## Background
Data centres run up to 32 devices with C14 plugs and four larger ones with C20 plugs from one feed in a rack. They need a zero U metered rack PDU: an upright power strip that hangs in the back of the rack, takes no equipment space and shows how much of its circuit is in use. Expected volume is 20,000 a year.

## Goals
- At least 32 C13 and 4 C19 outlets (IEC 60320).
- Volts, amps and kilowatts of the whole strip, shown on it and over the network, also after an overload has cut outlets off.
- One overload cuts off no more than half the outlets.
- Hung and removed without tools; display electronics replaceable on their own.
- Factory cost of US$160 or less, cord included.

## Constraints
- Supply: 208 V, two live poles and earth, 24 A continuous, through a NEMA L6-30P plug on a 3 m cord. Outlets protected at 20 A or less.
- Rack: keyholes 1556 mm apart in 2 mm sheet, entry 13 mm, slot 7.5 mm, lift 15 mm. Free height 160 mm below the lower and 200 mm above the upper keyhole.
- At most 65 mm wide, 60 mm deep from the mounting face, and 8 kg with cord. The mounts carry four times the weight.
- Indoor air up to 45 °C.
- Plugs withdraw at 10 to 50 N (C13) and 15 to 60 N (C19). Earth connects first. An outlet takes a 150 N push.
- Locking cords have latches 6 mm wide at both ends of the shroud, 5 mm or more behind the outlet's face, springing out 1.5 mm. They hold 100 N.
- The supply cord holds 156 N.
- Live to earth: 2 mm clearance, 2.5 mm creepage. A 12 mm test finger reaches nothing live. Plastics near live parts are class V-0.
- Ports: RJ45 for network, sensor and two links to neighbouring strips; RJ12 serial; USB A.

**Design reasoning**

## What the circuit and the rack fix

A breaker of 20 A carries 16 A continuously, so 24 A needs two. Two equal banks also meet the rule that one overload may cut off only half the outlets. Both poles are live at 208 V, so each breaker opens both. The air behind servers is hot, so I choose hydraulic-magnetic breakers, whose trip current depends less on temperature than that of thermal ones.

The free height is 160 + 1556 + 200 = 1916 mm. The load cases are 150 N on a plug pushed home, 100 N on a locked plug, 156 N on the cord, and four times the weight on the mounts, about 270 N at an estimated 6.87 kg.

## Outlets in 65 mm of width

A C13 recess is 31 x 23 mm. With 3 mm between recesses it takes 34 mm of strip lengthwise or 26 mm crosswise; a C19 takes 31 mm. Breakers, display and inlet end take 750 mm. For 32 C13 and 4 C19:

| Layout | Result | Verdict |
|---|---|---|
| One column, lengthwise | 32 x 34 + 4 x 31 + 750 = 1962 mm | too long |
| One column, crosswise | 32 x 26 + 4 x 31 + 750 = 1706 mm | fits, but 288 mm longer than two columns lengthwise (16 x 34 + 4 x 31 + 750 = 1418 mm) |
| Two columns, crosswise | 2 x 31 + 3 x 1.2 = 65.6 mm before any housing | too wide |
| Two columns, lengthwise | 25.4 + 23 + 2 x 1.2 = 50.8 mm | chosen |

Side by side, two C13 share three contacts, which serves the cost aim. A group is one C19 over six C13. Six groups, 152.4 mm apart within each bank of three, give 36 C13 and 6 C19.

## Where 44 mm of depth goes

Behind the cover's face lie 16.5 mm of recess, 2.4 mm of floors, 13 mm of contact and bus wire, a 2.5 mm back, a 7.9 mm lane for cables, a 0.5 mm insulating liner and 1.2 mm of steel: 44 mm in all. Breaker 2's feeds, 4 mm thick, run down that lane behind bank 1.

The breaker case is 38 mm deep. Mounted flush it would leave 3.8 mm behind it, too little for a 4 mm feed. Its plate therefore stands 5 mm proud.

## A steel shell built on its cover

An aluminium extrusion was the other candidate. The steel blanks weigh about 3.5 kg before openings are cut, and aluminium of equal thickness would save some 2.3 kg. The 8 kg limit does not need that saving, so cost decides for galvanised sheet.

The cover carries outlets, breakers and terminal block. The power path to the outlets is wired with it lying open; the rear channel then closes it. The cover's sides are 18.5 mm deep and lap over the channel. Its long openings cut through the bends, but 15.5 mm of each side runs on unbroken.

## Contacts, bus wires and a plug's push

Bought snap-in outlets would need 126 wired terminals. Instead, 72 stamped contacts are soldered to six straight wires, again for cost. A 2.5 mm wire has 4.9 mm², so 16 A makes 3.3 A/mm². Over 484 mm that is about 1.7 milliohm and 0.4 W.

Each 2 mm pin spreads two bronze leaves from a throat of 0.8 mm (C13) or 0.5 mm (C19). Earth throats stand 1.5 mm nearer the face, so earth connects first even with pins of equal length.

A plug's push goes through boss and contacts into the outlet back, then by three screws into the body, whose flange rests on the cover. In a pull, the back's four legs bear against the cover's inside. The cover's lands between groups are 16.1 mm high. Openings at the recess ends catch the latches of locking cords, and plugs on the back close their floors.

## A meter that outlives a trip

The meter's supply is tapped ahead of the breakers. One current transformer on each bank's feed gives the total. The display module carries the screen, keys, ports and controller, and comes out forward after four side screws, a ribbon and an earth lead.

## Cord and keyholes

A PG21 gland clamps the cord in a 1.5 mm top cap held by four M3 screws, about 39 N each in a 156 N pull. Two headed pegs, 1556 mm apart, hang the strip: 12 mm heads pass the 13 mm entry, and 7 mm necks sit in the 7.5 mm slot.

## Materials and processes at 20,000 a year

| Pieces | Material | Process and its demands |
|---|---|---|
| Front cover, rear channel | galvanised steel, 1 and 1.2 mm, powder coated | turret punching and folding; cover openings trimmed after folding; 0.2 mm play for the coat |
| Caps; breaker and display plates | the same, 1.5 mm; 1 mm | progressive dies; relieved corners, extruded collars for threads |
| Outlet bodies, bosses, backs | PBT-GF30 V0 | injection moulding; straight pull, 0.5° draft |
| Contacts | phosphor bronze 0.8 mm, tinned | progressive die, C19 types folded on a multi-slide; bends of two thicknesses or more |
| Bus wires | tinned copper 2.5 mm | straightened and cut |
| Buttons; window | PC-ABS V0; clear PC V0 | injection moulding |
| Pegs | steel C10C, zinc plated | cold heading, thread rolling |
| Liners; label | PC V0 film; PET film | die cutting |
| Live guard | PC V0 sheet, 1 mm | die cutting, hot folding |
| Controller and metering boards | FR-4 | etching, placing, soldering |

Breakers, terminal block, transformers, gland, cord with plug, screen, jacks, switches, light pipe and fasteners are bought.

## Order of assembly

1. Press the studs and bonding nut into the cover; screw on the breakers with their plates.
2. Solder each bank's contacts to its wires in a jig, away from any plastic.
3. Set in outlet bodies, bosses and soldered banks; screw on the backs and clamp the wires into the breakers.
4. Fit terminal block, transformers, gland and caps; complete the power wiring.
5. Fit liners and metering board to the channel, then close and screw the housing.
6. Through the display opening, connect the channel's earth and the metering board and clip in breaker 2's feeds; screw on the live guard, then fit the display module.
7. Fit pegs and label, then test earth bond, insulation and metering.

## Check against the brief

| Target | Verdict |
|---|---|
| 32 C13, 4 C19 | met: 36 and 6 |
| Half the outlets; 20 A | met: two equal banks, 20 A breakers |
| 65 mm wide, 60 mm deep | met: 56 mm, and 52.8 mm to the raised edge of the rocker, 53.8 mm with the pegs' 1 mm of play in the sheet |
| Free height | met below: 153 of 160 mm. Above, the lifted gland's top is at 127 of 200 mm, but the cord's bend isn't shown to fit: it is drawn at a radius of about 20 mm, too tight for a 14 mm cord, and at four diameters inside would reach 127 + 56 + 14 = 197 mm. The cord's least radius must be settled before release, or an angled gland chosen |
| 8 kg | met by estimate: 6.87 kg |
| Mounts, four times the weight | to be tested; one peg alone would see about 180 MPa at its thread |
| Withdrawal force | to be tested; estimated 13 to 31 N (C13), 16 to 37 N (C19) |
| Earth first | met: 1.5 mm from the contacts alone |
| 150 N push, 100 N locked pull | to be tested; the back may sink about 0.45 mm under the push |
| 156 N on the cord | to be tested |
| Clearance, creepage | outlet conductors met: 2.65 mm in air from a contact's tail to the next wire (2 mm needed), about 3.2 mm round the barriers (2.5 mm needed); hand-laid wiring to be tested |
| 12 mm finger | met at the outlets, where gaps round the bosses stay under 6 mm, and behind the display, where those round the guard are 9 mm at most; probe test to follow |
| V-0 plastics | met for the moulded insulation, liners and guard; to be confirmed for the gland and other bought parts |
| 45 °C air | to be tested at 24 A |
| Plug and cord | met: NEMA L6-30P on a 3 m cord |
| Latches of locking cords | met in size: openings 7 mm wide for latches of 6 mm, starting 3.5 mm (C13) and 4.5 mm (C19) behind the outlet's face, where 5 mm is allowed, and reaching about 1.6 mm past a centred shroud for a spring of 1.5 mm |
| Display after a trip | met: supply tapped ahead of the breakers |
| Metering and network | to be tested |
| Ports | met: four RJ45, one RJ12, one USB A |
| Tool-free hanging | met: lift 15 mm and draw forward |
| Replaceable display | met mechanically: a guard that stays in the housing keeps fingers from live parts; a change under power also needs the metering board's isolation, which is still to be designed |
| US$160 | not costed; sheet steel, shared contacts and soldered wires serve it, but pieces, bought parts and labour must be priced before release |

I accept three further weak spots. A failed contact means reworking a soldered bank. The 42 separate bosses add handling. Single outlets are neither metered nor switched.

## Live parts behind the display

Few will shut down a rack of servers to change a screen, and 208 V lies behind it. With the module out, an unguarded opening would leave the meter's supply within a finger's reach, as well as breaker 2's terminals 73 mm below it and the ends of bank 1's bus wires 25 mm above.

A guard of 1 mm V-0 polycarbonate therefore stays in the housing, on four 15 mm spacers that also hold the metering board. It spans the channel. Its lower end rises to 7.4 mm from the cover and its upper end drops to 9 mm from the board, too little for a 12 mm finger. A wall at the lower end of each outlet back, with 3.5 mm slots for the bus wires, closes off the bank.

The plugs of the ribbon and the current transformers stay outside the guard, so the metering board must isolate both from the mains. Its components aren't in the model yet: all live ones must lie under the guard and be less than 15 mm high, and the isolation must be laid out and tested before release.

design.py (build123d, millimetres) builds the pieces and their assembly, and ends with product, the parts list, where each made piece names the folder of its shop programs. Its other words: bodies: what moves as one, the first standing still; joins: how the copies of a body hold; joints: a tree, each at 0 in the pose drawn; holds_by: the pair that keeps a setting, or hand, or load; stops: copies that meet at the end of a range; followers: pushed along until they touch; cables: drawn only; order: each copy with the way it comes from, and how far; show: about six seconds of the product at work; stands: false if it is held, hung or bolted down; mounted: what a wall, door or bench holds; yearly: how many are made in a year; spec: the ratings, loads, sizes and flows of such a product; tools: tool points with their payload. Part 1 of 2:

FILE: design.py
"""Zero U metered rack PDU: 36 C13 and 6 C19 outlets in two banks, 200 to 240 V, 24 A."""
from math import cos, radians, sin, tan

from build123d import *

# Pieces are drawn face up: x across the strip, y up it, z out of its face. at() stands them upright.

# Housing: the cover carries the power path and laps over the channel's sides. These are notched where a plate or the top cap is screwed to the cover.
LENGTH, WIDTH, DEPTH, SEAM = 1791, 56, 44, 18.5
T, BEND_R = 1, 1  # galvanised sheet and its inside radius
CHANNEL_T, CHANNEL_R, CHANNEL_EDGE = 1.2, 2, 2
PLAY = 0.2  # between nested sheets, for the powder coat
CHANNEL_W = PLATE_W = WIDTH - 2 * (T + PLAY)
OPENING_DEEP = 3  # the long openings run right through the cover's bends
END_PLAY, CUT_PLAY = 0.4, 0.9  # CUT_PLAY: across a window for a bought part or a tongue
SCREW, CLEAR, COLLAR = 3, 3.25, 1.1  # M3, its clearance hole, its extruded collar
SINK_D, SINK_ANGLE, SIDE_SCREW_DEPTH = 4.6, 90, 9
SIDES = (-1, 1)

# End caps
CAP_W, CAP_DEEP = CHANNEL_W - 2 * (CHANNEL_T + PLAY), DEPTH - T - CHANNEL_T - 2 * PLAY
CAP_T, CAP_R, CAP_CORNER = 1.5, 1.5, 3.7  # thicker, for a pull on the cord
CAP_FLANGE_W, CAP_FLANGE_L, CAP_WING_W = 46, 20, 12
CAP_SCREW_X, CAP_SCREW_IN = 18, 14
MIDDLE = CHANNEL_T - DEPTH + CAP_DEEP / 2
CAP_WING_Y = -MIDDLE - SIDE_SCREW_DEPTH
FOOT, TONGUE_W = 3, 16
GLAND_D, GLAND_PITCH, GLAND_HOLE, CORD_D = 28.3, 1.588, 28.6, 14  # PG21
GLAND_FLATS, LOCKNUT = 33, (36, 7)  # the locknut's corners catch on the cap's flange, so one spanner tightens the gland from outside

# Outlets: y from the middle of a group's C19
BANKS = (1312.5, 459.5)
GROUP_PITCH = 152.4
GROUPS = [bank - i * GROUP_PITCH for bank in BANKS for i in range(3)]
COLUMN_X, ROW_PITCH = 12.7, 34
ROWS = [-34.5 - i * ROW_PITCH for i in range(3)]
C13_BOSS, C13_GROOVE = (15.8, 23, 4.5), (23, 31, 6.5)  # IEC 60320 sheet F, for shrouds to 22.5 x 30.5: width, length, key chamfer
C13_PITCH, C13_OFFSET, C13_SLOT, C13_DEEP = 14, 4, (4.6, 2.4), 18  # for C14 pins of 4 x 2
C19_BOSS, C19_GROOVE = (28, 20), (36, 28)  # IEC 60320 sheet J, for shrouds to 35.5 x 27.5
C19_PITCH, C19_OFFSET, C19_SLOT = 13, 8, (6.6, 2.4)  # for C20 pins of 6 x 2
C19_PINS = [(-C19_PITCH / 2, C19_OFFSET / 2), (C19_PITCH / 2, C19_OFFSET / 2), (0, -C19_OFFSET / 2)]
C13_PINS = [(C13_OFFSET / 2, -C13_PITCH / 2), (C13_OFFSET / 2, C13_PITCH / 2), (-C13_OFFSET / 2, 0)]
C19_RIBS = [(2.4, C19_BOSS[1] / 4), (4.2, -C19_BOSS[1] / 4)]
LIVE_X, EARTH_X = COLUMN_X + C13_OFFSET / 2, COLUMN_X - C13_OFFSET / 2
C19_FLANGE, C19_PROUD, C13_PROUD, LEAD_IN = (45, 36), 2.5, 1.5, 0.5
GANG_W, GANG_TOP, GANG_END = 53, ROWS[0] + ROW_PITCH / 2, -122.5
CUPS_ENDS, CUPS_CORE, SIDE_CORE = (ROWS[2] - ROW_PITCH / 2, GANG_TOP), 7.5, 3
WALL, PARTITION, DRAFT = 1.2, 1.3, 0.5
FLOOR = C13_PROUD - C13_DEEP
# Each boss is a moulding of its own. It passes its groove's floor from behind, and its foot is shut between that floor and the back's seats
BODY_BACK, BOSS_BACK = FLOOR - WALL, FLOOR - 2 * WALL
BOSS_R, BOSS_FOOT, BOSS_TOP, SEAT_W = 2, 1.5, 1.5, 6
LATCH_W, LATCH_T, LATCH_Z = 7, 1.9, -2  # openings for the latches of locking cords, at both ends of every groove
C19_LATCH_END = C19_GROOVE[0] / 2 + 1.5
LATCHES = [(s * LIVE_X, y + ROW_PITCH / 2, LATCH_W, 2 * LATCH_T) for s in SIDES for y in ROWS]
LATCHES += [(s * LIVE_X, CUPS_ENDS[0] + LATCH_T / 2, LATCH_W, LATCH_T) for s in SIDES]
LATCHES += [(s * (C19_LATCH_END - LATCH_T / 2), 0, LATCH_T, LATCH_W) for s in SIDES]
C19_WINDOW = (2 * (C19_LATCH_END + WALL + PLAY), C19_GROOVE[1] + 2 * (WALL + PLAY))
GANG_WINDOW = (CUPS_ENDS[0] - WALL - PLAY, GANG_TOP + PLAY)
BACK_W, BACK_T, BACK_RIB, BACK_LEG = 48, 2.5, 1.6, (10, 2)  # its floor takes the push of a plug
BACK_ENDS = (GANG_WINDOW[0] - 0.8 - BACK_LEG[1], C19_WINDOW[1] / 2 + 0.8 + BACK_LEG[1])
SEAT_YS = [y + s * ((size - BACK_RIB) / 2 + BOSS_FOOT) for y, size in [(0, C19_BOSS[1])] + [(y, C13_BOSS[1]) for y in ROWS] for s in SIDES]

# Contacts: a bar stands on edge behind the bosses and is folded back on itself; a leaf rises from each side of the fold
STRIP, STRIP_R, LEAF_R, BAR_H = 0.8, 1.6, 2.4, 6.5
BAR_Y = STRIP_R + STRIP / 2
C13_LEAF, C19_LEAF, C19_HEEL = 4, 6, 4.2
# A pin of 2 opens the throats of 0.8 and 0.5, half by bending the leaves and half by twisting the fold: 7 to 10 N a leaf
THROAT_H, EARTH_LEAD = 12.6, 1.5  # earth clips stand nearer the face, so that they make first and break last
(C13_LINE, C13_EARTH_LINE), (C19_LINE, C19_EARTH_LINE) = (
    [[(BAR_Y, 0), (BAR_Y, 1.5), (y, h), (1.5, h + 2.1)] for h in (THROAT_H, THROAT_H + EARTH_LEAD)] for y in (0.75, 0.6))
TAIL_W, TAIL_L, TAIL_NOTCH = 5.2, 13, 2.6
BARRIER_H = BAR_H + 2  # the partitions of C13 and C19 stand out past the bars

# Bus wires: the live ones run on into the breaker's terminals, the earth ends in a splice
BUS_D, BUS_DROP, BUS_EARTH = 2.5, 11, 3
BUS_LIVE = BUS_EARTH + C19_PITCH / 2
BUS_L, BUS_TOP, EARTH_BUS_L, EARTH_BUS_TOP, SPLICE = 484, 62.5, 446, 27, (6.5, 16)
BUS_Z, BACK_FLOOR = BOSS_BACK - BUS_DROP, BOSS_BACK - TAIL_L
C13_FOLD, C19_FOLD = C13_LEAF / 2 + STRIP, BUS_EARTH + (TAIL_W + STRIP) / 2  # from a clip's middle
POST_X, POST_D, POST_END, PILOT = (BUS_EARTH - BUS_LIVE) / 2, 5.8, -22, 2.3  # screw posts, between two bus wires
POST_Y = ROW_PITCH / 2 + WALL - POST_D / 2  # the last post ends with the wall, inside the cover's window
POSTS = [(POST_X, y + s * POST_Y) for y, s in zip(ROWS, (1, -1, -1))]

# Breakers: y from the middle of the plate
HOODS = [bank + 91.5 for bank in BANKS]
HOOD_L, HOOD_PROUD, HOOD_SCREW_Y = 104, 5, 40
PLATE_SIDE, PLATE_END, CORNER = 15, 6, BEND_R + T + 0.7  # flanges of the plates and their corner relief
EAR_X, EAR_W, EAR_STUD = -18, 12, 23  # each plate's top flange runs on as an ear for its earth stud
EAR_DEEP = EAR_STUD + EAR_W / 2
BREAKER_X, BREAKER_Y, BREAKER = 3.5, -2, (38, 52, 38)  # its case
POLE_PITCH, BREAKER_SCREW_PITCH = 19, 43
BREAKER_SCREWS = [(BREAKER_X + i * POLE_PITCH / 2, BREAKER_Y + j * BREAKER_SCREW_PITCH / 2) for i in SIDES for j in SIDES]
GUARD, GUARD_AT = (20, 24), (BREAKER_X - POLE_PITCH / 2, BREAKER_Y + 4)
ROCKER, ROCKER_Z, ROCKER_TILT = (15.4, 18, 1.5), 3.5, 12
CLAMP_D, CLAMP_Y, PAD_T, PAD_Z = 4, BREAKER[1] / 2 + 6, 7, BUS_Z + BUS_D / 2 - HOOD_PROUD  # screw terminals, facing the rear
CLAMPS = [(BREAKER_X + i * POLE_PITCH / 2, BREAKER_Y + j * CLAMP_Y) for j in SIDES for i in SIDES]

# Display module: y from the middle of the plate
DISPLAY_Y, DISPLAY_L, DISPLAY_SCREW_Y = 762, 207, 90
DISPLAY_FOOT = 20  # here its side flanges reach down to the channel's notches
LCD_Y, WINDOW, WINDOW_FLANGE, WINDOW_LEGS = 39, (43, 41), (47, 56), (38, 53)
BUTTONS, BUTTON_D = [(-13, 1), (0, 1), (13, 1)], 10.4
RESET, RESET_D = (0, -21), 2
LAMP, LAMP_D = (8.5, -21), 2.2
RJ45, RJ12, USB, PORT_X, PORT_PROUD = (15.5, 13.5), (13, 16), (17.5, 12), 9.6, 2
PORTS = {"network": (-PORT_X, -43.5, RJ45), "sensor": (PORT_X, -44.5, RJ45), "link in": (-PORT_X, -63.5, RJ45),
         "link out": (PORT_X, -63.5, RJ45), "serial": (-PORT_X, -81.5, RJ12), "usb": (PORT_X, -82.5, USB)}
JACK_LAMP, JACK_LAMPS = (3, 1.6, 2), [(s * 5.5, -5) for s in SIDES]  # link and speed, in the network jack's lower corners
LOCKS = {RJ45: (11.43, 3.2, 8.89), RJ12: (10.16, 3.2, 8.89), USB: (13.14, 2.3, 2.71)}  # board locks: pitch, hole, way to the far pins
SWITCH_FREE, SWITCH_TRAVEL, PRELOAD = 5, 1.3, 0.4  # the preload takes up the scatter of plate, button and switch
SWITCH_H, STROKE = SWITCH_FREE - PRELOAD, SWITCH_TRAVEL - PRELOAD
BOARD_T, CONTROLLER, CONTROLLER_Y = 1.6, (50, 188), -4  # it ends short of the plate's earth stud
CONTROLLER_HOLE = 3.7  # wide, as the tabs lie two bends from the face
LUG_YS, LUG_X, LUG_W = (75, -14, -63), 20.7, 10  # the plate's tabs that carry the controller
LUG_TIP = PORT_X + (RJ45[0] + CUT_PLAY) / 2  # the link jacks pass between the tabs
CONTROLLER_HOLES = [(s * LUG_X, y) for s in SIDES for y in LUG_YS]
RIBBON_Y = 85

# In and on the channel. All that is wired there lies behind the display's opening, and is connected once the housing is shut
METER, METER_Y, STANDOFF = (38, 184), 754, 5
METER_HOLES, METER_HOLE = [(s * 14.5, y) for s in SIDES for y in (-58, 58)], 3.2  # clear of the feeds' bend and of the plugs
# The live guard stands on the metering board's spacers: width and thickness, ends from the board's middle, rise of the lower end, lip at the upper one
SPACER, LIVE_GUARD = 15, (50, 1)
LIVE_GUARD_ENDS, LIVE_GUARD_RISE, LIVE_GUARD_LIP = (-94, 65), 14, (36, 6)
METER_MAINS, METER_CTS = (0, -83), [(14.5, 73), (-14.5, 73)]
METER_RIBBON = (0, 75)  # lower than the controller's header, so that both plugs and the ribbon have room between the boards
STANDOFFS = [(x, METER_Y + y) for x, y in METER_HOLES]
STANDOFF_D, CLINCH_D, STUD_D = 4.2, 5.4, 4
CHANNEL_STUD, CLIP_YS = (0, 857), (700, 810)
PEGS = (153, 153 + 1556)  # on the back, for the keyholes of a cabinet's accessory channel
PEG_HEAD, PEG_NECK, PEG_THREAD, PEG_SOCKET = (12, 2.5), (7, 3), (4, 6), (3, 2)
FILM, BANK_LINER, METER_LINER, LINER_DROP = 0.5, (46, 450), (46, 188), 206

# On the cover's blank top
EARTH_POINT = (-18, 1777)  # a tapped hole, M4, for a bonding lead to the rack
TERMINAL_Y, TERMINAL_SCREW_X, TERMINAL_PITCH = 1708, 21, 11
LABEL, LABEL_Y = (40, 102, 0.2), 1584
COVER_STUD, CT_X, CT_Y, CT_PITCH, CT_FOOT, CT_H = (0, 1620), 11.5, 1570, 22, 2, 12.5  # on flush studs under the label
CT_STUDS = [(i * CT_X, CT_Y + j * CT_PITCH / 2) for i in SIDES for j in SIDES]

ON, UNDER = (Align.CENTER, Align.CENTER, Align.MIN), (Align.CENTER, Align.CENTER, Align.MAX)
FLIP = (0, 180, 0)


def folded(line, t=T, r=BEND_R):
    """The section of a bent sheet, from its middle line."""
    with BuildSketch() as section:
        with BuildLine():
            FilletPolyline(*line, radius=r + t / 2)
        trace(line_width=t)
    return section.sketch


def channel(width, depth, t=T, r=BEND_R):
    """A U section of these outside sizes, its web's outer face on y = 0 and its legs below."""
    x = (width - t) / 2
    return folded([(-x, -depth), (-x, -t / 2), (x, -t / 2), (x, -depth)], t, r)


def on_sides(width, ys, depth=SIDE_SCREW_DEPTH):
    """Places on both side walls, z pointing outward."""
    return [Location((s * width / 2, y, -depth), (0, s * 90, 0)) for s in SIDES for y in ys]


def tapped_collars(places, t=T):
    with Locations(*places):
        Cylinder((SCREW + t) / 2, t + COLLAR, align=UNDER)
        Hole(SCREW / 2, t + COLLAR)


def countersinks(places, t=T):
    with Locations(*places):
        CounterSinkHole(CLEAR / 2, SINK_D / 2, t, SINK_ANGLE)


def span(width, ends):
    """A rectangle on the centre line between two heights."""
    with Locations((0, sum(ends) / 2)):
        Rectangle(width, abs(ends[1] - ends[0]))


SEAM_SCREW_YS = [15, GROUPS[4], BANKS[1] + 28, 630, 875, GROUPS[1], BANKS[0] + 28, 1610]
HOOD_SCREW_YS = [hood + s * HOOD_SCREW_Y for hood in HOODS for s in SIDES]
DISPLAY_SCREW_YS = [DISPLAY_Y + s * DISPLAY_SCREW_Y for s in SIDES]
WING_SCREW_YS = [LENGTH - CAP_SCREW_IN]
COVER_SCREW_YS = SEAM_SCREW_YS + HOOD_SCREW_YS + DISPLAY_SCREW_YS + WING_SCREW_YS
CAP_SCREWS = [(s * CAP_SCREW_X, y) for y in (FOOT + CAP_SCREW_IN, LENGTH - CAP_SCREW_IN) for s in SIDES]
CAP_PLACES = [Location((x, y, -DEPTH), FLIP) for x, y in CAP_SCREWS]
BAYS = [(y - size / 2 - END_PLAY, y + size / 2 + END_PLAY) for y, size in [(DISPLAY_Y, DISPLAY_L)] + [(y, HOOD_L) for y in HOODS]]
OPENINGS = BAYS + [(y + GANG_WINDOW[0], y + GANG_WINDOW[1]) for y in GROUPS]
C19_OPENINGS = [(y + GANG_WINDOW[1] - 1, y + C19_WINDOW[1] / 2) for y in GROUPS]
NOTCHES, NOTCH_DEEP = BAYS + [(LENGTH - CAP_FLANGE_L - 2, LENGTH)], PLATE_SIDE + PLAY  # their edges seat the plates
FOOT_SLOT = (TONGUE_W + CUT_PLAY, CAP_T + CUT_PLAY)
COVER_HOLES = {CLEAR: [(s * TERMINAL_SCREW_X, TERMINAL_Y) for s in SIDES], STUD_D: [COVER_STUD], SCREW: CT_STUDS, CLINCH_D: [EARTH_POINT]}
CHANNEL_HOLES = {STANDOFF_D: STANDOFFS, CLINCH_D: [(0, y) for y in PEGS], STUD_D: [CHANNEL_STUD]}


def make_front_cover():
    with BuildPart() as cover:
        with BuildSketch(Plane.XZ):
            add(channel(WIDTH, SEAM))
        extrude(amount=-LENGTH)
        with BuildSketch():
            for ends in OPENINGS:
                span(WIDTH, ends)
            for ends in C19_OPENINGS:
                span(C19_WINDOW[0], ends)
            with Locations((0, FOOT + CAP_T / 2)):
                Rectangle(*FOOT_SLOT)
            for d, places in COVER_HOLES.items():
                with Locations(*places):
                    Circle(d / 2)
        extrude(amount=-OPENING_DEEP, mode=Mode.SUBTRACT)
        countersinks(on_sides(WIDTH, COVER_SCREW_YS))
    return cover.part


def make_rear_channel():
    with BuildPart() as rear:
        with BuildSketch(Plane.XZ), Locations((0, -DEPTH)):
            add(channel(CHANNEL_W, DEPTH - CHANNEL_EDGE, CHANNEL_T, CHANNEL_R), rotation=180)
        extrude(amount=-LENGTH)
        with BuildSketch():
            for ends in NOTCHES:
                span(WIDTH, ends)
        extrude(amount=-NOTCH_DEEP, mode=Mode.SUBTRACT)
        tapped_collars(on_sides(CHANNEL_W, SEAM_SCREW_YS), CHANNEL_T)
        countersinks(CAP_PLACES, CHANNEL_T)
        for d, places in CHANNEL_HOLES.items():
            with Locations(*[(x, y, -DEPTH) for x, y in places]):
                Hole(d / 2, CHANNEL_T)
    return rear.part


def cap_fill(top):
    """From where to where a cap fills the channel's whole width; on the top one it ends at the wings' relief."""
    return CAP_CORNER - CAP_DEEP / 2, CAP_WING_Y - CAP_WING_W / 2 - CAP_T if top else CAP_DEEP / 2 - CAP_CORNER


def make_cap(top):
    """An end cap with a rear flange, outer face on z = 0, y toward the front. The cover holds the top one by two wings, the bottom one by a tongue."""
    y, z = (CAP_DEEP - CAP_T) / 2, -CAP_T / 2
    with BuildPart() as cap:
        with BuildSketch(Plane.YZ):
            add(folded([(-y, -CAP_FLANGE_L), (-y, z), (CAP_DEEP / 2, z)], CAP_T, CAP_R))
        extrude(amount=CAP_FLANGE_W / 2, both=True)
        with BuildSketch():
            span(CAP_W, cap_fill(top))
            if not top:
                span(TONGUE_W, (0, -MIDDLE))
        extrude(amount=-CAP_T)
        tapped_collars([Location((s * CAP_SCREW_X, -CAP_DEEP / 2, -CAP_SCREW_IN), (90, 0, 0)) for s in SIDES], CAP_T)
        if top:
            with BuildSketch(Plane.XZ.offset(-CAP_WING_Y)):
                add(channel(PLATE_W, CAP_FLANGE_L, CAP_T, CAP_R))
            extrude(amount=CAP_WING_W / 2, both=True)
            tapped_collars(on_sides(PLATE_W, [CAP_WING_Y], CAP_SCREW_IN), CAP_T)
            Hole(GLAND_HOLE / 2, CAP_T)
    return cap.part


def make_top_cap():
    return make_cap(True)


def make_bottom_cap():
    return make_cap(False)


END_FLANGE_W = PLATE_W - 2 * T - 0.6


def ear(length):
    """Where a plate's earth stud is pressed in, z pointing inward."""
    return Location((EAR_X, length / 2, -EAR_STUD), (90, 0, 0))


def tray(length, side_depth):
    """A plate with four flanges, relieved corners and an ear, its face on z = 0."""
    with BuildPart() as plate:
        with BuildSketch(Plane.XZ):
            add(channel(PLATE_W, side_depth))
        extrude(amount=length / 2, both=True)
        with GridLocations(0, length, 1, 2):
            Box(PLATE_W, 2 * CORNER, CORNER, align=UNDER, mode=Mode.SUBTRACT)
        with BuildSketch(Plane.YZ):
            add(channel(length, PLATE_END))
        extrude(amount=PLATE_W / 2 - CORNER, both=True)
        with Locations(*[(0, s * (length - T) / 2, -CORNER) for s in SIDES]):
            Box(END_FLANGE_W, T, PLATE_END - CORNER, align=UNDER)
        with Locations((EAR_X, (length - T) / 2, -CORNER)):
            Box(EAR_W, T, EAR_DEEP - CORNER, align=UNDER)
        with Locations(ear(length)):
            Hole(STUD_D / 2, T)
    return plate.part


GUARD_WINDOW = tuple(size + CUT_PLAY for size in GUARD)


def make_breaker_plate():
    with BuildPart() as plate:
        add(tray(HOOD_L, HOOD_PROUD + PLATE_SIDE))
        with Locations(GUARD_AT):
            Box(*GUARD_WINDOW, T, align=UNDER, mode=Mode.SUBTRACT)
        countersinks(BREAKER_SCREWS)
        tapped_collars(on_sides(PLATE_W, (-HOOD_SCREW_Y, HOOD_SCREW_Y), HOOD_PROUD + SIDE_SCREW_DEPTH))
    return plate.part


DISPLAY_SIDE = PLATE_SIDE - CORNER
DISPLAY_WINDOWS = [(0, LCD_Y, *WINDOW)] + [(x, y, w + CUT_PLAY, h + CUT_PLAY) for x, y, (w, h) in PORTS.values()]
DISPLAY_HOLES = [(*p, BUTTON_D + 0.4) for p in BUTTONS] + [(*LAMP, LAMP_D), (*RESET, RESET_D)]
LUG_LINE = [((PLATE_W - T) / 2, -DISPLAY_SIDE), ((PLATE_W - T) / 2, T / 2 - PLATE_SIDE), (LUG_TIP, T / 2 - PLATE_SIDE)]

def make_display_plate():
    with BuildPart() as plate:
        with BuildSketch(*[Plane.XZ.offset(-y) for y in LUG_YS]):
            add(folded(LUG_LINE))
        extrude(amount=LUG_W / 2, both=True)
        mirror(about=Plane.YZ)
        add(tray(DISPLAY_L, DISPLAY_SIDE))
        with Locations((0, 0, -DISPLAY_SIDE)), GridLocations(PLATE_W - T, DISPLAY_L - DISPLAY_FOOT, 2, 2):
            Box(T, DISPLAY_FOOT, PLATE_SIDE - DISPLAY_SIDE, align=UNDER)
        with BuildSketch():
            for x, y, w, h in DISPLAY_WINDOWS:
                with Locations((x, y)):
                    RectangleRounded(w, h, 0.5)
            for x, y, d in DISPLAY_HOLES:
                with Locations((x, y)):
                    Circle(d / 2)
        extrude(amount=-T, mode=Mode.SUBTRACT)
        tapped_collars(on_sides(PLATE_W, (-DISPLAY_SCREW_Y, DISPLAY_SCREW_Y)))
        tapped_collars([Location((x, y, -PLATE_SIDE), FLIP) for x, y in CONTROLLER_HOLES])
    return plate.part


def keyed(width, length, key=0, r=0, grow=0):
    """The outline of an outlet's face, grown all round; a C13 has its chamfers toward -x."""
    with BuildSketch() as outline:
        Rectangle(width + 2 * grow, length + 2 * grow)
        if key:
            chamfer(outline.vertices().group_by(Axis.X)[0], key + 0.6 * grow)
        if r:
            fillet(outline.vertices(), r + grow)
    return outline.sketch


C13_PLACES = [Location((s * COLUMN_X, y), 0 if s > 0 else 180) for s in SIDES for y in ROWS]

def grooves():
    """The room for the plugs' shrouds, chamfered at the mouth."""
    with BuildPart() as room:
        for outline, places, face in ((keyed(*C13_GROOVE, r=3.5), C13_PLACES, C13_PROUD), (keyed(*C19_GROOVE, r=3), [(0, 0)], C19_PROUD)):
            with BuildSketch(Plane.XY.offset(face - LEAD_IN)) as mouths, Locations(*places):
                add(outline)
            extrude(amount=FLOOR - face + LEAD_IN, taper=DRAFT)
            extrude(mouths.sketch, LEAD_IN, taper=-45)
    return room.part


def latches(grow=0):
    for x, y, w, h in LATCHES:
        with Locations((x, y)):
            Rectangle(w + 2 * grow, h + 2 * grow)


def make_outlet_body():
    with BuildPart() as body:
        # The six cups share their walls. A skirt closes the gap to the channel's edges.
        with BuildSketch():
            span(CAP_W, CUPS_ENDS)
            with Locations((0, ROWS[1])), GridLocations(CAP_W, ROW_PITCH, 2, 2):
                RegularPolygon(SIDE_CORE, 4, mode=Mode.SUBTRACT)
        extrude(amount=BODY_BACK, taper=DRAFT)
        with BuildSketch():
            span(GANG_W, CUPS_ENDS)
        extrude(amount=PLAY - CHANNEL_EDGE, taper=DRAFT)
        with BuildSketch(Plane.XY.offset(BODY_BACK)), Locations((0, ROWS[1])), GridLocations(0, ROW_PITCH, 1, 4):
            RegularPolygon(CUPS_CORE, 4)
        extrude(amount=-BODY_BACK, taper=DRAFT, mode=Mode.SUBTRACT)
        with BuildSketch():
            RectangleRounded(C19_GROOVE[0] + 2 * WALL, C19_GROOVE[1] + 2 * WALL, 3 + WALL)
        extrude(amount=BODY_BACK, taper=DRAFT)
        with BuildSketch():
            latches(WALL)
        extrude(amount=BODY_BACK, taper=DRAFT)
        # Flanges and grooves
        with BuildSketch():
            span(GANG_W, (GANG_END, GANG_TOP))
        extrude(amount=C13_PROUD)
        with BuildSketch():
            RectangleRounded(*C19_FLANGE, 1.5)
        extrude(amount=C19_PROUD)
        add(grooves(), mode=Mode.SUBTRACT)
        # Openings for the bosses and for cord latches
        with BuildSketch(Plane.XY.offset(BODY_BACK)):
            with Locations(*C13_PLACES):
                add(keyed(*C13_BOSS, r=BOSS_R, grow=PLAY / 2))
            add(keyed(*C19_BOSS, r=BOSS_R, grow=PLAY / 2))
        extrude(amount=WALL, mode=Mode.SUBTRACT)
        with BuildSketch(Plane.XY.offset(BODY_BACK)):
            latches()
        extrude(amount=LATCH_Z - BODY_BACK, taper=DRAFT, mode=Mode.SUBTRACT)
        # Screw posts
        with BuildSketch(), Locations(*POSTS):
            Circle(POST_D / 2)
        extrude(amount=POST_END, taper=DRAFT)
        with BuildSketch(Plane.XY.offset(POST_END)), Locations(*POSTS):
            Circle(PILOT / 2)
        extrude(amount=-POST_END, taper=DRAFT, mode=Mode.SUBTRACT)
    return body.part


def boss(size, proud, pins, slot, partition_ys, ribs=()):
    """What enters a plug's shroud. Its foot stands on z = 0, where the contacts' bars bear."""
    height = proud - BOSS_BACK
    with BuildSketch() as partitions, Locations(*[(0, y) for y in partition_ys]):
        Rectangle(size[0] + 2 * BOSS_FOOT, PARTITION)
    with BuildPart() as part:
        with BuildSketch():
            add(keyed(*size, r=BOSS_R, grow=BOSS_FOOT))
        extrude(amount=WALL)
        with BuildSketch(Plane.XY.offset(WALL)):
            add(keyed(*size, r=BOSS_R))
        extrude(amount=height - WALL, taper=DRAFT)
        # A chamber for each contact
        with BuildSketch() as chambers:
            add(keyed(*size, grow=-WALL))
            add(partitions.sketch, mode=Mode.SUBTRACT)
            for x, y in ribs:
                with Locations((-x, y), (x, y)):
                    Rectangle(WALL, 2 * abs(y), mode=Mode.SUBTRACT)
            fillet(chambers.vertices(), BOSS_R - WALL)
        extrude(amount=height - BOSS_TOP, taper=DRAFT, mode=Mode.SUBTRACT)
        # The partitions run on as barriers between live and earth bars
        extrude(partitions.sketch, -BARRIER_H, taper=DRAFT)
        # Pin slots
        with BuildSketch(Plane.XY.offset(height)), Locations(*pins):
            Rectangle(*slot)
        extrude(amount=-BOSS_TOP, mode=Mode.SUBTRACT)
    return part.part


def make_c13_boss():
    return boss(C13_BOSS, C13_PROUD, C13_PINS, C13_SLOT, [s * C13_PITCH / 4 for s in SIDES])


def make_c19_boss():
    return boss(C19_BOSS, C19_PROUD, C19_PINS, C19_SLOT, [0], C19_RIBS)


# Each contact's place in a group: x, y, turn. The two live poles are one shape, turned about.
LIVE_CONTACTS = [(0, y + s * C13_PITCH / 2, 90 - 90 * s) for y in ROWS for s in SIDES]
EARTH_CONTACTS = [(0, y, 0) for y in ROWS]
C19_CONTACTS = [(x, y, 180 if x < 0 else 0) for x, y in C19_PINS[:2]]
C19_EARTH_CONTACTS = [(*C19_PINS[2], 0)]


def make_outlet_back():
    """Shrouds the bus wires, holds bosses and contacts in and plugs the latch openings. Its legs bear inside the cover, so that its screws clamp the group there."""
    low, high = BACK_ENDS
    with BuildPart() as back:
        with BuildSketch():
            span(BACK_W, BACK_ENDS)
        extrude(amount=-BACK_T, taper=DRAFT)
        # Rims, a low spine, and a rest under each C13 clip
        with BuildSketch(), GridLocations(BACK_W - BACK_RIB, 0, 2, 1):
            span(BACK_RIB, BACK_ENDS)
        extrude(amount=TAIL_L - 0.5, taper=DRAFT)
        with BuildSketch(), Locations((POST_X, 0)):
            span(BACK_RIB, BACK_ENDS)
        extrude(amount=TAIL_L - BARRIER_H - 0.5, taper=DRAFT)
        with BuildSketch(), Locations(*C13_PLACES), Locations(*[(x + C13_LEAF / 2, y) for x, y in C13_PINS]):
            Rectangle(BACK_RIB, 2 * BAR_Y + STRIP)
        extrude(amount=TAIL_L - BAR_H, taper=DRAFT)
        # Seats for the bosses' feet
        with BuildSketch(), Locations(*[(s * LIVE_X, y) for s in SIDES for y in SEAT_YS]):
            Rectangle(SEAT_W, BACK_RIB)
        extrude(amount=BOSS_BACK - BACK_FLOOR, taper=DRAFT)
        # Plugs, up to the grooves' floor
        with BuildSketch():
            latches(-0.15)
        extrude(amount=FLOOR - PLAY - BACK_FLOOR, taper=DRAFT)
        # A wall at the lower end, slotted for the bus wires, keeps fingers from them
        with BuildSketch():
            span(BACK_W - BACK_LEG[0], (low, low + BACK_LEG[1]))
            with Locations(*[(x, low) for x in (-BUS_LIVE, BUS_EARTH, BUS_LIVE)]):
                Rectangle(BUS_D + 1, 3 * BACK_LEG[1], mode=Mode.SUBTRACT)
        extrude(amount=TAIL_L, taper=DRAFT)
        # Legs and screw posts
        with BuildSketch(), Locations((0, (low + high) / 2)), GridLocations(BACK_W - BACK_LEG[0], high - low - BACK_LEG[1], 2, 2):
            Rectangle(*BACK_LEG)
        extrude(amount=-T - BACK_FLOOR, taper=DRAFT)
        with BuildSketch(), Locations(*POSTS):
            Circle(POST_D / 2)
        extrude(amount=POST_END - BACK_FLOOR, taper=DRAFT)
        with BuildSketch(Plane.XY.offset(-BACK_T)), Locations(*POSTS):
            Circle(CLEAR / 2)
        extrude(amount=BACK_T + TAIL_L, taper=-DRAFT, mode=Mode.SUBTRACT)
    return back.part


def contact(clip_xs, line, leaf_w, fold_x, gaps, tails):
    """The bar's top edge lies on z = 0. It is a loop with folds at x = fold_x and -fold_x, opened by gaps (from x, to x, side). Each tail's fork straddles the bus wire."""
    with BuildPart() as part:
        with BuildSketch():
            SlotCenterToCenter(2 * fold_x, 2 * BAR_Y + STRIP)
            SlotCenterToCenter(2 * fold_x, 2 * BAR_Y - STRIP, mode=Mode.SUBTRACT)
            for x0, x1, side in gaps:
                with Locations(((x0 + x1) / 2, side * BAR_Y)):
                    Rectangle(x1 - x0, 2 * BAR_Y, mode=Mode.SUBTRACT)
        extrude(amount=-BAR_H)
        with BuildSketch(*[Plane.YZ.offset(x) for x in clip_xs]):
            add(folded(line, STRIP, LEAF_R))
            mirror(about=Plane.YZ)
        extrude(amount=leaf_w / 2, both=True)
        with BuildSketch(*[Plane(origin=(x, y, 0), x_dir=(1, 0, 0), z_dir=(0, -1, 0)) for x, y in tails]):
            span(TAIL_W, (-TAIL_L, -BAR_H))
            with Locations((0, -TAIL_L)):
                SlotCenterToCenter(2 * (TAIL_L - BUS_DROP), TAIL_NOTCH, rotation=90, mode=Mode.SUBTRACT)
        extrude(amount=STRIP / 2, both=True)
    return part.part


def bridge(clip_x, bus_x, line):
    """One contact for a row's two C13."""
    inner = clip_x - C13_LEAF / 2
    return contact((-clip_x, clip_x), line, C13_LEAF, clip_x + C13_FOLD, [(-inner, inner, -1)], [(bus_x, BAR_Y)])


def make_live_contact():
    return bridge(LIVE_X, BUS_LIVE, C13_LINE)


def make_earth_contact():
    return bridge(EARTH_X, BUS_EARTH, C13_EARTH_LINE)


def make_c19_contact(line=C19_LINE):
    return contact([0], line, C19_LEAF, C19_FOLD, [(-2 * C19_FOLD, -C19_HEEL, s) for s in SIDES], [(BUS_EARTH, s * BAR_Y) for s in SIDES])


def make_c19_earth_contact():
    return make_c19_contact(C19_EARTH_LINE)


def rod(d, length):
    with BuildPart() as part:
        Cylinder(d / 2, length, align=ON)
    return part.part


def make_bus_wire():
    return rod(BUS_D, BUS_L)


def make_earth_bus():
    return rod(BUS_D, EARTH_BUS_L)


BUTTON_STEM = SWITCH_H - PLATE_SIDE


def make_button():
    r, stem = BUTTON_D / 2, 1.3
    with BuildPart() as button:
        with BuildSketch(Plane.XZ):
            with BuildLine():
                Polyline((r - 0.05, 0.8), (r, -T), (r + 1, -T), (r + 1, -T - 1.2), (r - 1.2, -T - 1.2), (r - 1.3, 0))
                RadiusArc((r - 1.3, 0), (stem, 1.2), -6.5)
                Polyline((stem, 1.2), (stem - 0.15, BUTTON_STEM), (0, BUTTON_STEM), (0, 2.8))
                TangentArc((0, 2.8), (r - 0.05, 0.8), tangent=(1, 0))
            make_face()
        revolve(axis=Axis.Z)
    return button.part


def make_display_window():
    with BuildPart() as window:
        with BuildSketch():
            RectangleRounded(WINDOW[0] - 0.4, WINDOW[1] - 0.4, 0.5)
        extrude(amount=-T)
        with BuildSketch(Plane.XY.offset(-T)):
            RectangleRounded(*WINDOW_FLANGE, 1)
        extrude(amount=-1.2)
        # Legs, which stand on the controller when the pane is pushed
        with BuildSketch(Plane.XY.offset(-T - 1.2)), GridLocations(*WINDOW_LEGS, 2, 2):
            Rectangle(6, 2)
        extrude(amount=T + 1.2 + PLAY - PLATE_SIDE, taper=DRAFT)
    return window.part


def make_mounting_peg():
    """Its shoulder lies on z = 0, its thread points down."""
    with BuildPart() as peg:
        Cylinder(PEG_THREAD[0] / 2, PEG_THREAD[1], align=UNDER)
        Cylinder(PEG_NECK[0] / 2, PEG_NECK[1], align=ON)
        with Locations((0, 0, PEG_NECK[1])):
            Cylinder(PEG_HEAD[0] / 2, PEG_HEAD[1], align=ON)
        fillet(peg.faces().filter_by(GeomType.CYLINDER).sort_by(Axis.Z)[-1].edges().filter_by(GeomType.CIRCLE), 0.5)
        with BuildSketch(Plane.XY.offset(PEG_NECK[1] + PEG_HEAD[1])):
            RegularPolygon(PEG_SOCKET[0] / 2, 6, major_radius=False)
        extrude(amount=-PEG_SOCKET[1], mode=Mode.SUBTRACT)
    return peg.part


def flat(size, t, holes=(), d=0, r=2):
    with BuildPart() as plate:
        with BuildSketch():
            RectangleRounded(*size, r)
            if holes:
                with Locations(*holes):
                    Circle(d / 2, mode=Mode.SUBTRACT)
        extrude(amount=t)
    return plate.part


BANK_LINER_HOLE = (0, PEGS[0] - BANKS[1] + LINER_DROP)


def make_bank_liner():
    return flat(BANK_LINER, FILM, [BANK_LINER_HOLE], 10)


def make_meter_liner():
    return flat(METER_LINER, FILM, METER_HOLES, 5)


def make_rating_label():
    return flat(LABEL[:2], LABEL[2])


def make_controller_board():
    with BuildPart() as board:
        with Locations((0, CONTROLLER_Y)):
            add(flat(CONTROLLER, BOARD_T))
        with Locations(*CONTROLLER_HOLES):
            Hole(CONTROLLER_HOLE / 2)
        for x, y, kind in PORTS.values():
            pitch, d, way = LOCKS[kind]
            with Locations((x, y - way / 2)), GridLocations(pitch, 0, 2, 1):
                Hole(d / 2)
    return board.part


def make_metering_board():
    return flat(METER, BOARD_T, METER_HOLES, METER_HOLE)


def make_live_guard():
    """Folded sheet, its rear face on z = 0. The lower end rises toward the cover, the upper one drops toward the metering board."""
    (w, t), (low, high), (lip_w, lip) = LIVE_GUARD, LIVE_GUARD_ENDS, LIVE_GUARD_LIP
    line = [(low + t / 2, LIVE_GUARD_RISE), (low + t / 2, t / 2), (high - t / 2, t / 2), (high - t / 2, -lip)]
    with BuildPart() as guard:
        with BuildSketch(Plane.YZ):
            add(folded(line, t))
        extrude(amount=w / 2, both=True)
        # The lip is narrower, to pass the cable clip
        with Locations((-w / 2, high), (w / 2, high)):
            Box(w - lip_w, 6, 4 * lip, mode=Mode.SUBTRACT)
        with Locations(*METER_HOLES):
            Hole(CLEAR / 2)
    return guard.part


# Bought parts
def turned(*profile):
    with BuildPart() as part:
        with BuildSketch(Plane.XZ):
            Polygon(*profile, align=None)
        revolve(axis=Axis.Z)
    return part.part


def ring(bore, outside, height, below=0):
    return turned((bore / 2, -below), (outside / 2, -below), (outside / 2, height), (bore / 2, height))


def screw(d, length, head, top):
    """head: its outline from the shank outward and up; top: the height of its crown."""
    with BuildPart() as part:
        add(turned((0, -length), (d / 2, -length), *head, (0, top)))
        with BuildSketch(Plane.XY.offset(top)):
            RegularPolygon(1, 6, major_radius=False)
        extrude(amount=-1.3, mode=Mode.SUBTRACT)
    return part.part


SINK_DEEP = (SINK_D - SCREW) / 2 / tan(radians(SINK_ANGLE / 2))


def make_flat_screw():
    return screw(SCREW, 6, [(SCREW / 2, -SINK_DEEP), (SINK_D / 2, 0)], 0)


def make_pan_screw(d=SCREW, length=6):
    return screw(d, length, [(d / 2, 0), (2.75, 0), (2.75, 1.1), (1.7, 2.4)], 2.4)


def make_button_screw():
    return screw(SCREW, 6, [(SCREW / 2, 0), (2.85, 0), (2.85, 0.25), (2.4, 0.9), (1.3, 1.65)], 1.65)


def make_nut(d, flats, height):
    with BuildPart() as nut:
        with BuildSketch():
            RegularPolygon(flats / 2, 6, major_radius=False)
            Circle(d / 2, mode=Mode.SUBTRACT)
        extrude(amount=height)
    return nut.part


def make_meter_spacer():
    """Its shoulder lies on z = 0, its stud points down."""
    with BuildPart() as spacer:
        with BuildSketch():
            RegularPolygon(2.75, 6, major_radius=False)
        extrude(amount=SPACER)
        Cylinder(SCREW / 2, 6, align=UNDER)
        with Locations((0, 0, SPACER)):
            Hole(SCREW / 2, 8)
    return spacer.part


def make_clinch_nut():
    return turned((2, -0.9), (CLINCH_D / 2, -0.9), (CLINCH_D / 2, 0), (3.95, 0), (3.95, 2), (2, 2))


SPLICE_GRIP, CLAMP_L = 7, 7


def make_stud(d=STUD_D, length=12):
    """Its flush head is left out"""
    return rod(d, length)


def make_splice():
    return turned((BUS_D / 2, 0), (SPLICE[0] / 2, 0), (SPLICE[0] / 2, SPLICE[1]), (0, SPLICE[1]), (0, SPLICE_GRIP), (BUS_D / 2, SPLICE_GRIP))


def make_clamp_screw():
    """A terminal screw with its captive clamping plate, which bears on z = 0."""
    with BuildPart() as clamp:
        Box(10, 9, 1, align=ON)
        add(screw(CLAMP_D, CLAMP_L, [(CLAMP_D / 2, 1), (3.5, 1), (3.5, 2.5), (2.4, 3.6)], 3.6))
    return clamp.part


def make_cable_clip():
    """Its adhesive back lies on x = 0; the wires are pressed in from above."""
    with BuildPart() as clip:
        with BuildSketch(Plane.XZ):
            Polygon((0, 0), (6.2, 0), (6.2, 16), (5.4, 16), (4.2, 14.6), (5.2, 13.8), (5.2, 1), (1, 1), (1, 16), (0, 16), align=None)
        extrude(amount=10, both=True)
    return clip.part


LUG_T, LUG_REACH, WASHER_T, NUT_H = 0.8, 15, 0.8, 3.2


def make_ring_lug():
    with BuildPart() as lug:
        with BuildSketch():
            Circle(4.5)
            Rectangle(LUG_REACH, 4, align=(Align.MIN, Align.CENTER))
            Circle(2.15, mode=Mode.SUBTRACT)
        extrude(amount=LUG_T)
        with BuildSketch(Plane.YZ.offset(LUG_REACH)), Locations((0, 2.6)):
            Circle(2.6)
        extrude(amount=-7)
    return lug.part


GLAND_H, GLAND_THREAD = 30, 11


def make_gland():
    """Body, insert and cap nut in one, as tightened on the cord"""
    with BuildPart() as gland:
        with BuildSketch(Plane.XY, Plane.XY.offset(9)):
            RegularPolygon(GLAND_FLATS / 2, 6, major_radius=False)
        extrude(amount=4)
        extrude(gland.faces().sort_by(Axis.Z)[-1], amount=GLAND_H - 13)
        with BuildSketch(Plane.XZ):
            with BuildLine():
                Polyline((18, 21), (18, 0), (0, 0), (0, GLAND_H), (9, GLAND_H))
                RadiusArc((9, GLAND_H), (18, 21), 10)
            make_face()
        revolve(axis=Axis.Z, mode=Mode.INTERSECT)
        with Locations((0, 0, -GLAND_THREAD)):
            Cylinder(GLAND_D / 2, GLAND_THREAD + 10, align=ON)
        Hole(CORD_D / 2)
    return gland.part


PLUG_D, PLUG_L, PLUG_BLADE = 48, 80, 21

def make_plug():
    """NEMA L6-30P, the cord entering at z = 0. Its brass blades are drawn alike and in one with the body"""
    r = PLUG_D / 2
    with BuildPart() as plug:
        add(turned((0, 0), (11, 0), (14, 22), (r - 3, 32), (r, 40), (r, PLUG_L - 2), (r - 2, PLUG_L), (0, PLUG_L)))
        with BuildSketch(Plane.XY.offset(PLUG_L)):
            Circle(13.5)
            Circle(11.7, mode=Mode.SUBTRACT)
            with PolarLocations(13, 3):
                Rectangle(8, 10, mode=Mode.INTERSECT)
        extrude(amount=PLUG_BLADE)
    return plug.part


WELL_Z = ROCKER_Z - ROCKER[1] / 2 * sin(radians(ROCKER_TILT)) - ROCKER[2] * cos(radians(ROCKER_TILT))


def make_breaker():
    """In the plate's coordinates."""
    with BuildPart() as breaker:
        with Locations((BREAKER_X, BREAKER_Y, -T)):
            Box(*BREAKER, align=UNDER)
        with Locations((BREAKER_X, BREAKER_Y, PAD_Z)):
            Box(BREAKER[0], 2 * CLAMP_Y + 12, PAD_T, align=ON)
            Box(1.6, 2 * CLAMP_Y + 12, PAD_Z + T + BREAKER[2], align=UNDER)
        with Locations(*[(x, y, PAD_Z) for x, y in CLAMPS]):
            Hole(CLAMP_D / 2, PAD_T - 1)
        with Locations((*GUARD_AT, -T)):
            Box(*GUARD, T + 3, align=ON)
        with Locations((*GUARD_AT, WELL_Z - HOOD_PROUD)):
            Box(ROCKER[0] + 0.6, GUARD[1] - 3.6, 10, align=ON, mode=Mode.SUBTRACT)
        with Locations((*GUARD_AT, ROCKER_Z - HOOD_PROUD)):
            Cylinder(1.05, GUARD[0] - 1, rotation=(0, 90, 0), mode=Mode.SUBTRACT)
        with Locations(*[(x, y, -T) for x, y in BREAKER_SCREWS]):
            Hole(SCREW / 2, 7)
    return breaker.part


def make_rocker():
    w, half, under = ROCKER[0], ROCKER[1] / 2, ROCKER[2]
    with BuildPart() as rocker:
        with BuildSketch(Plane.YZ):
            Polygon((-half, -under), (half, -under), (half, 3.5), (0, 2.6), (-half, 3.5), align=None)
        extrude(amount=w / 2, both=True)
        Cylinder(1, GUARD[0] - 1.2, rotation=(0, 90, 0))
    return rocker.part


TERMINAL_BASE, TERMINAL_ROW = 10, 6.5


def make_terminal_block():
    with BuildPart() as block:
        Box(50, 28, TERMINAL_BASE, align=UNDER)
        with GridLocations(TERMINAL_PITCH, 0, 4, 1):
            Box(1.6, 28, TERMINAL_BASE + 8, align=UNDER)
        with Locations((0, 0, -TERMINAL_BASE)), GridLocations(TERMINAL_PITCH, 2 * TERMINAL_ROW, 3, 2):
            Cylinder(3.8, 3, align=UNDER)
        with GridLocations(2 * TERMINAL_SCREW_X, 0, 2, 1):
            Hole(SCREW / 2, 7)
    return block.part


def make_current_transformer():
    """A ring core round the y axis, on a foot with two holes."""
    with BuildPart() as transformer:
        with BuildSketch(Plane.XZ), Locations((0, CT_H)):
            Circle(10.5)
            Circle(4.5, mode=Mode.SUBTRACT)
        extrude(amount=5, both=True)
        Box(10, 10, 5, align=ON)
        Box(10, CT_PITCH + 8, CT_FOOT, align=ON)
        with GridLocations(0, CT_PITCH, 1, 2):
            Hole(CLEAR / 2)
    return transformer.part

PORT_H = PLATE_SIDE + PORT_PROUD


def make_jack(size=RJ45, width=11.9):
    """A vertical modular jack (IEC 60603-7), its latch toward -y; without its pins and board locks"""
    top = 5
    with BuildPart() as jack:
        Box(*size, PORT_H, align=ON)
        for w, h, mouth, floor in ((width, 6.8, 0, 8.8), (6.3, 8.4, 0, 11), (4.06, 10.3, 0, 11), (6.3, 10.3, 2.4, 11)):
            with Locations((0, top, PORT_H - mouth)):
                Box(w, h, floor - mouth, align=(Align.CENTER, Align.MAX, Align.MAX), mode=Mode.SUBTRACT)
    return jack.part


def make_jack_lamp():
    with BuildPart() as lamp:
        with Locations((0, 0, PORT_H)):
            Box(*JACK_LAMP, align=UNDER)
    return lamp.part


def make_network_jack():
    with BuildPart() as jack:
        add(make_jack())
        with Locations(*JACK_LAMPS):
            add(make_jack_lamp(), mode=Mode.SUBTRACT)
    return jack.part


def make_usb_socket():
    """Type A, in its shroud; without its pins and board locks"""
    with BuildPart() as socket:
        Box(*USB, PORT_H, align=ON)
        with BuildSketch(Plane.XY.offset(PORT_H)):
            Rectangle(12.5, 5.12)
            with Locations((0, 1)):
                Rectangle(11.1, 1.84, mode=Mode.SUBTRACT)
        extrude(amount=-9, mode=Mode.SUBTRACT)
    return socket.part


LCD_H, LCD_PINS_Y = PLATE_SIDE - T - 3, 22.5


def make_lcd():
    """Glass and backlight on two rows of pins."""
    with BuildPart() as lcd:
        with Locations((0, 0, LCD_H)):
            Box(WINDOW[0] + 4, 2 * LCD_PINS_Y + 3, 5, align=UNDER)
        with GridLocations(0, 2 * LCD_PINS_Y, 1, 2):
            Box(20.3, 2.5, LCD_H, align=ON)
    return lcd.part


def make_switch():
    with BuildPart() as switch:
        Box(6, 6, 3, align=ON)
        with Locations((0, 0, 3)):
            Hole(1.8, 1.5 + STROKE)
    return switch.part


def make_plunger():
    with BuildPart() as plunger:
        with Locations((0, 0, SWITCH_H)):
            Cylinder(1.75, SWITCH_H - 1.5, align=UNDER)
    return plunger.part


def make_light_pipe():
    """Its crush ribs are drawn as a plain collar, as pressed in"""
    r, end = (LAMP_D + 0.08) / 2, 1.3 - PLATE_SIDE
    return turned((0, end), (1, end), (1, -3), (r, -2.3), (r, 0), (1.4, 0), (1.2, 0.4), (0, 0.6))


UPRIGHT = Plane.XZ.location


def at(x, y, z=0, turn=(0, 0, 0)):
    return UPRIGHT * Location((x, y, z), turn)


def in_groups(contacts):
    return [at(x, group + y, BOSS_BACK, (0, 0, turn)) for group in GROUPS for x, y, turn in contacts]


def on_controller(x, y, *_):
    return at(x, DISPLAY_Y + y, -PLATE_SIDE)


INSIDE, METER_Z, NUT_STACK = CHANNEL_T - DEPTH, STANDOFF - DEPTH, WASHER_T + LUG_T + NUT_H
# Earth studs, z along them, with their sheet: cover, channel, both breaker plates, display plate
EARTH_STUDS = [(Location((*COVER_STUD, 0), FLIP), T), (Pos(*CHANNEL_STUD, -DEPTH), CHANNEL_T),
               *[(Pos(0, y, HOOD_PROUD) * ear(HOOD_L), T) for y in HOODS], (Pos(0, DISPLAY_Y) * ear(DISPLAY_L), T)]
# Each lug has its own toothed washer and nut, on bare metal. Cover and channel carry two, the cord's undermost.
EARTH_SEATS = [stud * Location((0, 0, t + i * NUT_STACK), (0, 0, turn))
               for (stud, t), turns in zip(EARTH_STUDS, [(50, 130), (180, 0), [0], [0], [0]]) for i, turn in enumerate(turns)]
PLUG_AT = (-60, PLUG_L + PLUG_BLADE, -120)

if __name__ == "__main__":
    flat_screw, pan_screw, tapping_screw, jack = make_flat_screw(), make_pan_screw(), make_pan_screw(2.9, 19), make_jack()
    body, back, live, earth, c19 = make_outlet_body(), make_outlet_back(), make_live_contact(), make_earth_contact(), make_c19_contact()
    c13_boss, c19_boss, c19_earth = make_c13_boss(), make_c19_boss(), make_c19_earth_contact()
    assembly = Compound(children=[
        at(0, 0) * make_front_cover(),  # Front cover-1
        at(0, 0) * make_rear_channel(),  # Rear channel-1
        at(0, LENGTH, MIDDLE, (90, 180, 0)) * make_top_cap(),  # Top cap-1
        at(0, FOOT, MIDDLE, (90, 0, 0)) * make_bottom_cap(),  # Bottom cap-1
        *[UPRIGHT * place * flat_screw for place in on_sides(WIDTH, SEAM_SCREW_YS)],  # Seam screw
        *[UPRIGHT * place * flat_screw for place in CAP_PLACES + on_sides(WIDTH, WING_SCREW_YS)],  # Cap screw
        at(*EARTH_POINT, -T, FLIP) * make_clinch_nut(),  # Bonding nut-1
        at(0, LENGTH, MIDDLE, (-90, 0, 0)) * make_gland(),  # Cord gland-1
        at(0, LENGTH - CAP_T, MIDDLE, (90, 0, 0)) * make_nut(GLAND_D, *LOCKNUT),  # Gland locknut-1
        at(*PLUG_AT, (90, 0, 0)) * make_plug(),  # Plug-1
        *[at(0, y) * body for y in GROUPS],  # Outlet body
        *[at(0, y, BOSS_BACK) * place * c13_boss for y in GROUPS for place in C13_PLACES],  # C13 boss
        *[at(0, y, BOSS_BACK) * c19_boss for y in GROUPS],  # C19 boss
        *[place * live for place in in_groups(LIVE_CONTACTS)],  # Live contact
        *[place * earth for place in in_groups(EARTH_CONTACTS)],  # Earth contact
        *[place * c19 for place in in_groups(C19_CONTACTS)],  # C19 contact
        *[place * c19_earth for place in in_groups(C19_EARTH_CONTACTS)],  # C19 earth contact
        *[at(0, y, BACK_FLOOR) * back for y in GROUPS],  # Outlet back
        *[at(x, group + y, BACK_FLOOR - BACK_T, FLIP) * tapping_screw for group in GROUPS for x, y in POSTS],  # Outlet screw
        *[at(s * BUS_LIVE, y + BUS_TOP, BUS_Z, (90, 0, 0)) * make_bus_wire() for y in BANKS for s in SIDES],  # Bus wire
        *[at(BUS_EARTH, y + EARTH_BUS_TOP, BUS_Z, (90, 0, 0)) * make_earth_bus() for y in BANKS],  # Earth bus
        *[at(BUS_EARTH, y + EARTH_BUS_TOP - SPLICE_GRIP, BUS_Z, (-90, 0, 0)) * make_splice() for y in BANKS],  # Earth splice
        *[at(0, y, HOOD_PROUD) * make_breaker_plate() for y in HOODS],  # Breaker plate
        *[at(0, y, HOOD_PROUD) * make_breaker() for y in HOODS],  # Breaker
        *[at(GUARD_AT[0], y + GUARD_AT[1], ROCKER_Z, (-ROCKER_TILT, 0, 0)) * make_rocker() for y in HOODS],  # Breaker rocker
        *[at(x, hood + y, HOOD_PROUD) * flat_screw for hood in HOODS for x, y in BREAKER_SCREWS],  # Breaker screw
        *[at(x, hood + y, BUS_Z - BUS_D / 2, FLIP) * make_clamp_screw() for hood in HOODS for x, y in CLAMPS],  # Clamp screw
        *[UPRIGHT * place * flat_screw for place in on_sides(WIDTH, HOOD_SCREW_YS)],  # Plate screw
        at(0, TERMINAL_Y, -T) * make_terminal_block(),  # Terminal block-1
        *[at(s * TERMINAL_SCREW_X, TERMINAL_Y) * make_button_screw() for s in SIDES],  # Terminal screw
        *[UPRIGHT * stud * make_stud() for stud, _ in EARTH_STUDS],  # Earth stud
        *[UPRIGHT * seat * ring(4.3, 8, WASHER_T) for seat in EARTH_SEATS],  # Toothed washer
        *[UPRIGHT * seat * Pos(Z=WASHER_T) * make_ring_lug() for seat in EARTH_SEATS],  # Earth lug
        *[UPRIGHT * seat * Pos(Z=WASHER_T + LUG_T) * make_nut(STUD_D, 7, NUT_H) for seat in EARTH_SEATS],  # Earth nut
        *[at(x, y, -DEPTH) * ring(SCREW, STANDOFF_D, STANDOFF) for x, y in STANDOFFS],  # Standoff
        *[at(0, y - LINER_DROP, INSIDE) * make_bank_liner() for y in BANKS],  # Bank liner
        at(0, METER_Y, INSIDE) * make_meter_liner(),  # Meter liner-1
        at(0, METER_Y, METER_Z) * make_metering_board(),  # Metering board-1
        *[at(x, METER_Y + y, METER_Z + BOARD_T) * make_meter_spacer() for x, y in METER_HOLES],  # Meter spacer
        at(0, METER_Y, METER_Z + BOARD_T + SPACER) * make_live_guard(),  # Live guard-1
        *[at(x, METER_Y + y, METER_Z + BOARD_T + SPACER + LIVE_GUARD[1]) * make_button_screw() for x, y in METER_HOLES],  # Guard screw
        *[at(CHANNEL_T - CHANNEL_W / 2, y, INSIDE + CHANNEL_R) * make_cable_clip() for y in CLIP_YS],  # Cable clip
        *[at(s * CT_X, CT_Y, -T, FLIP) * make_current_transformer() for s in SIDES],  # Current transformer
        *[at(x, y, 0, FLIP) * make_stud(SCREW, 8) for x, y in CT_STUDS],  # Transformer stud
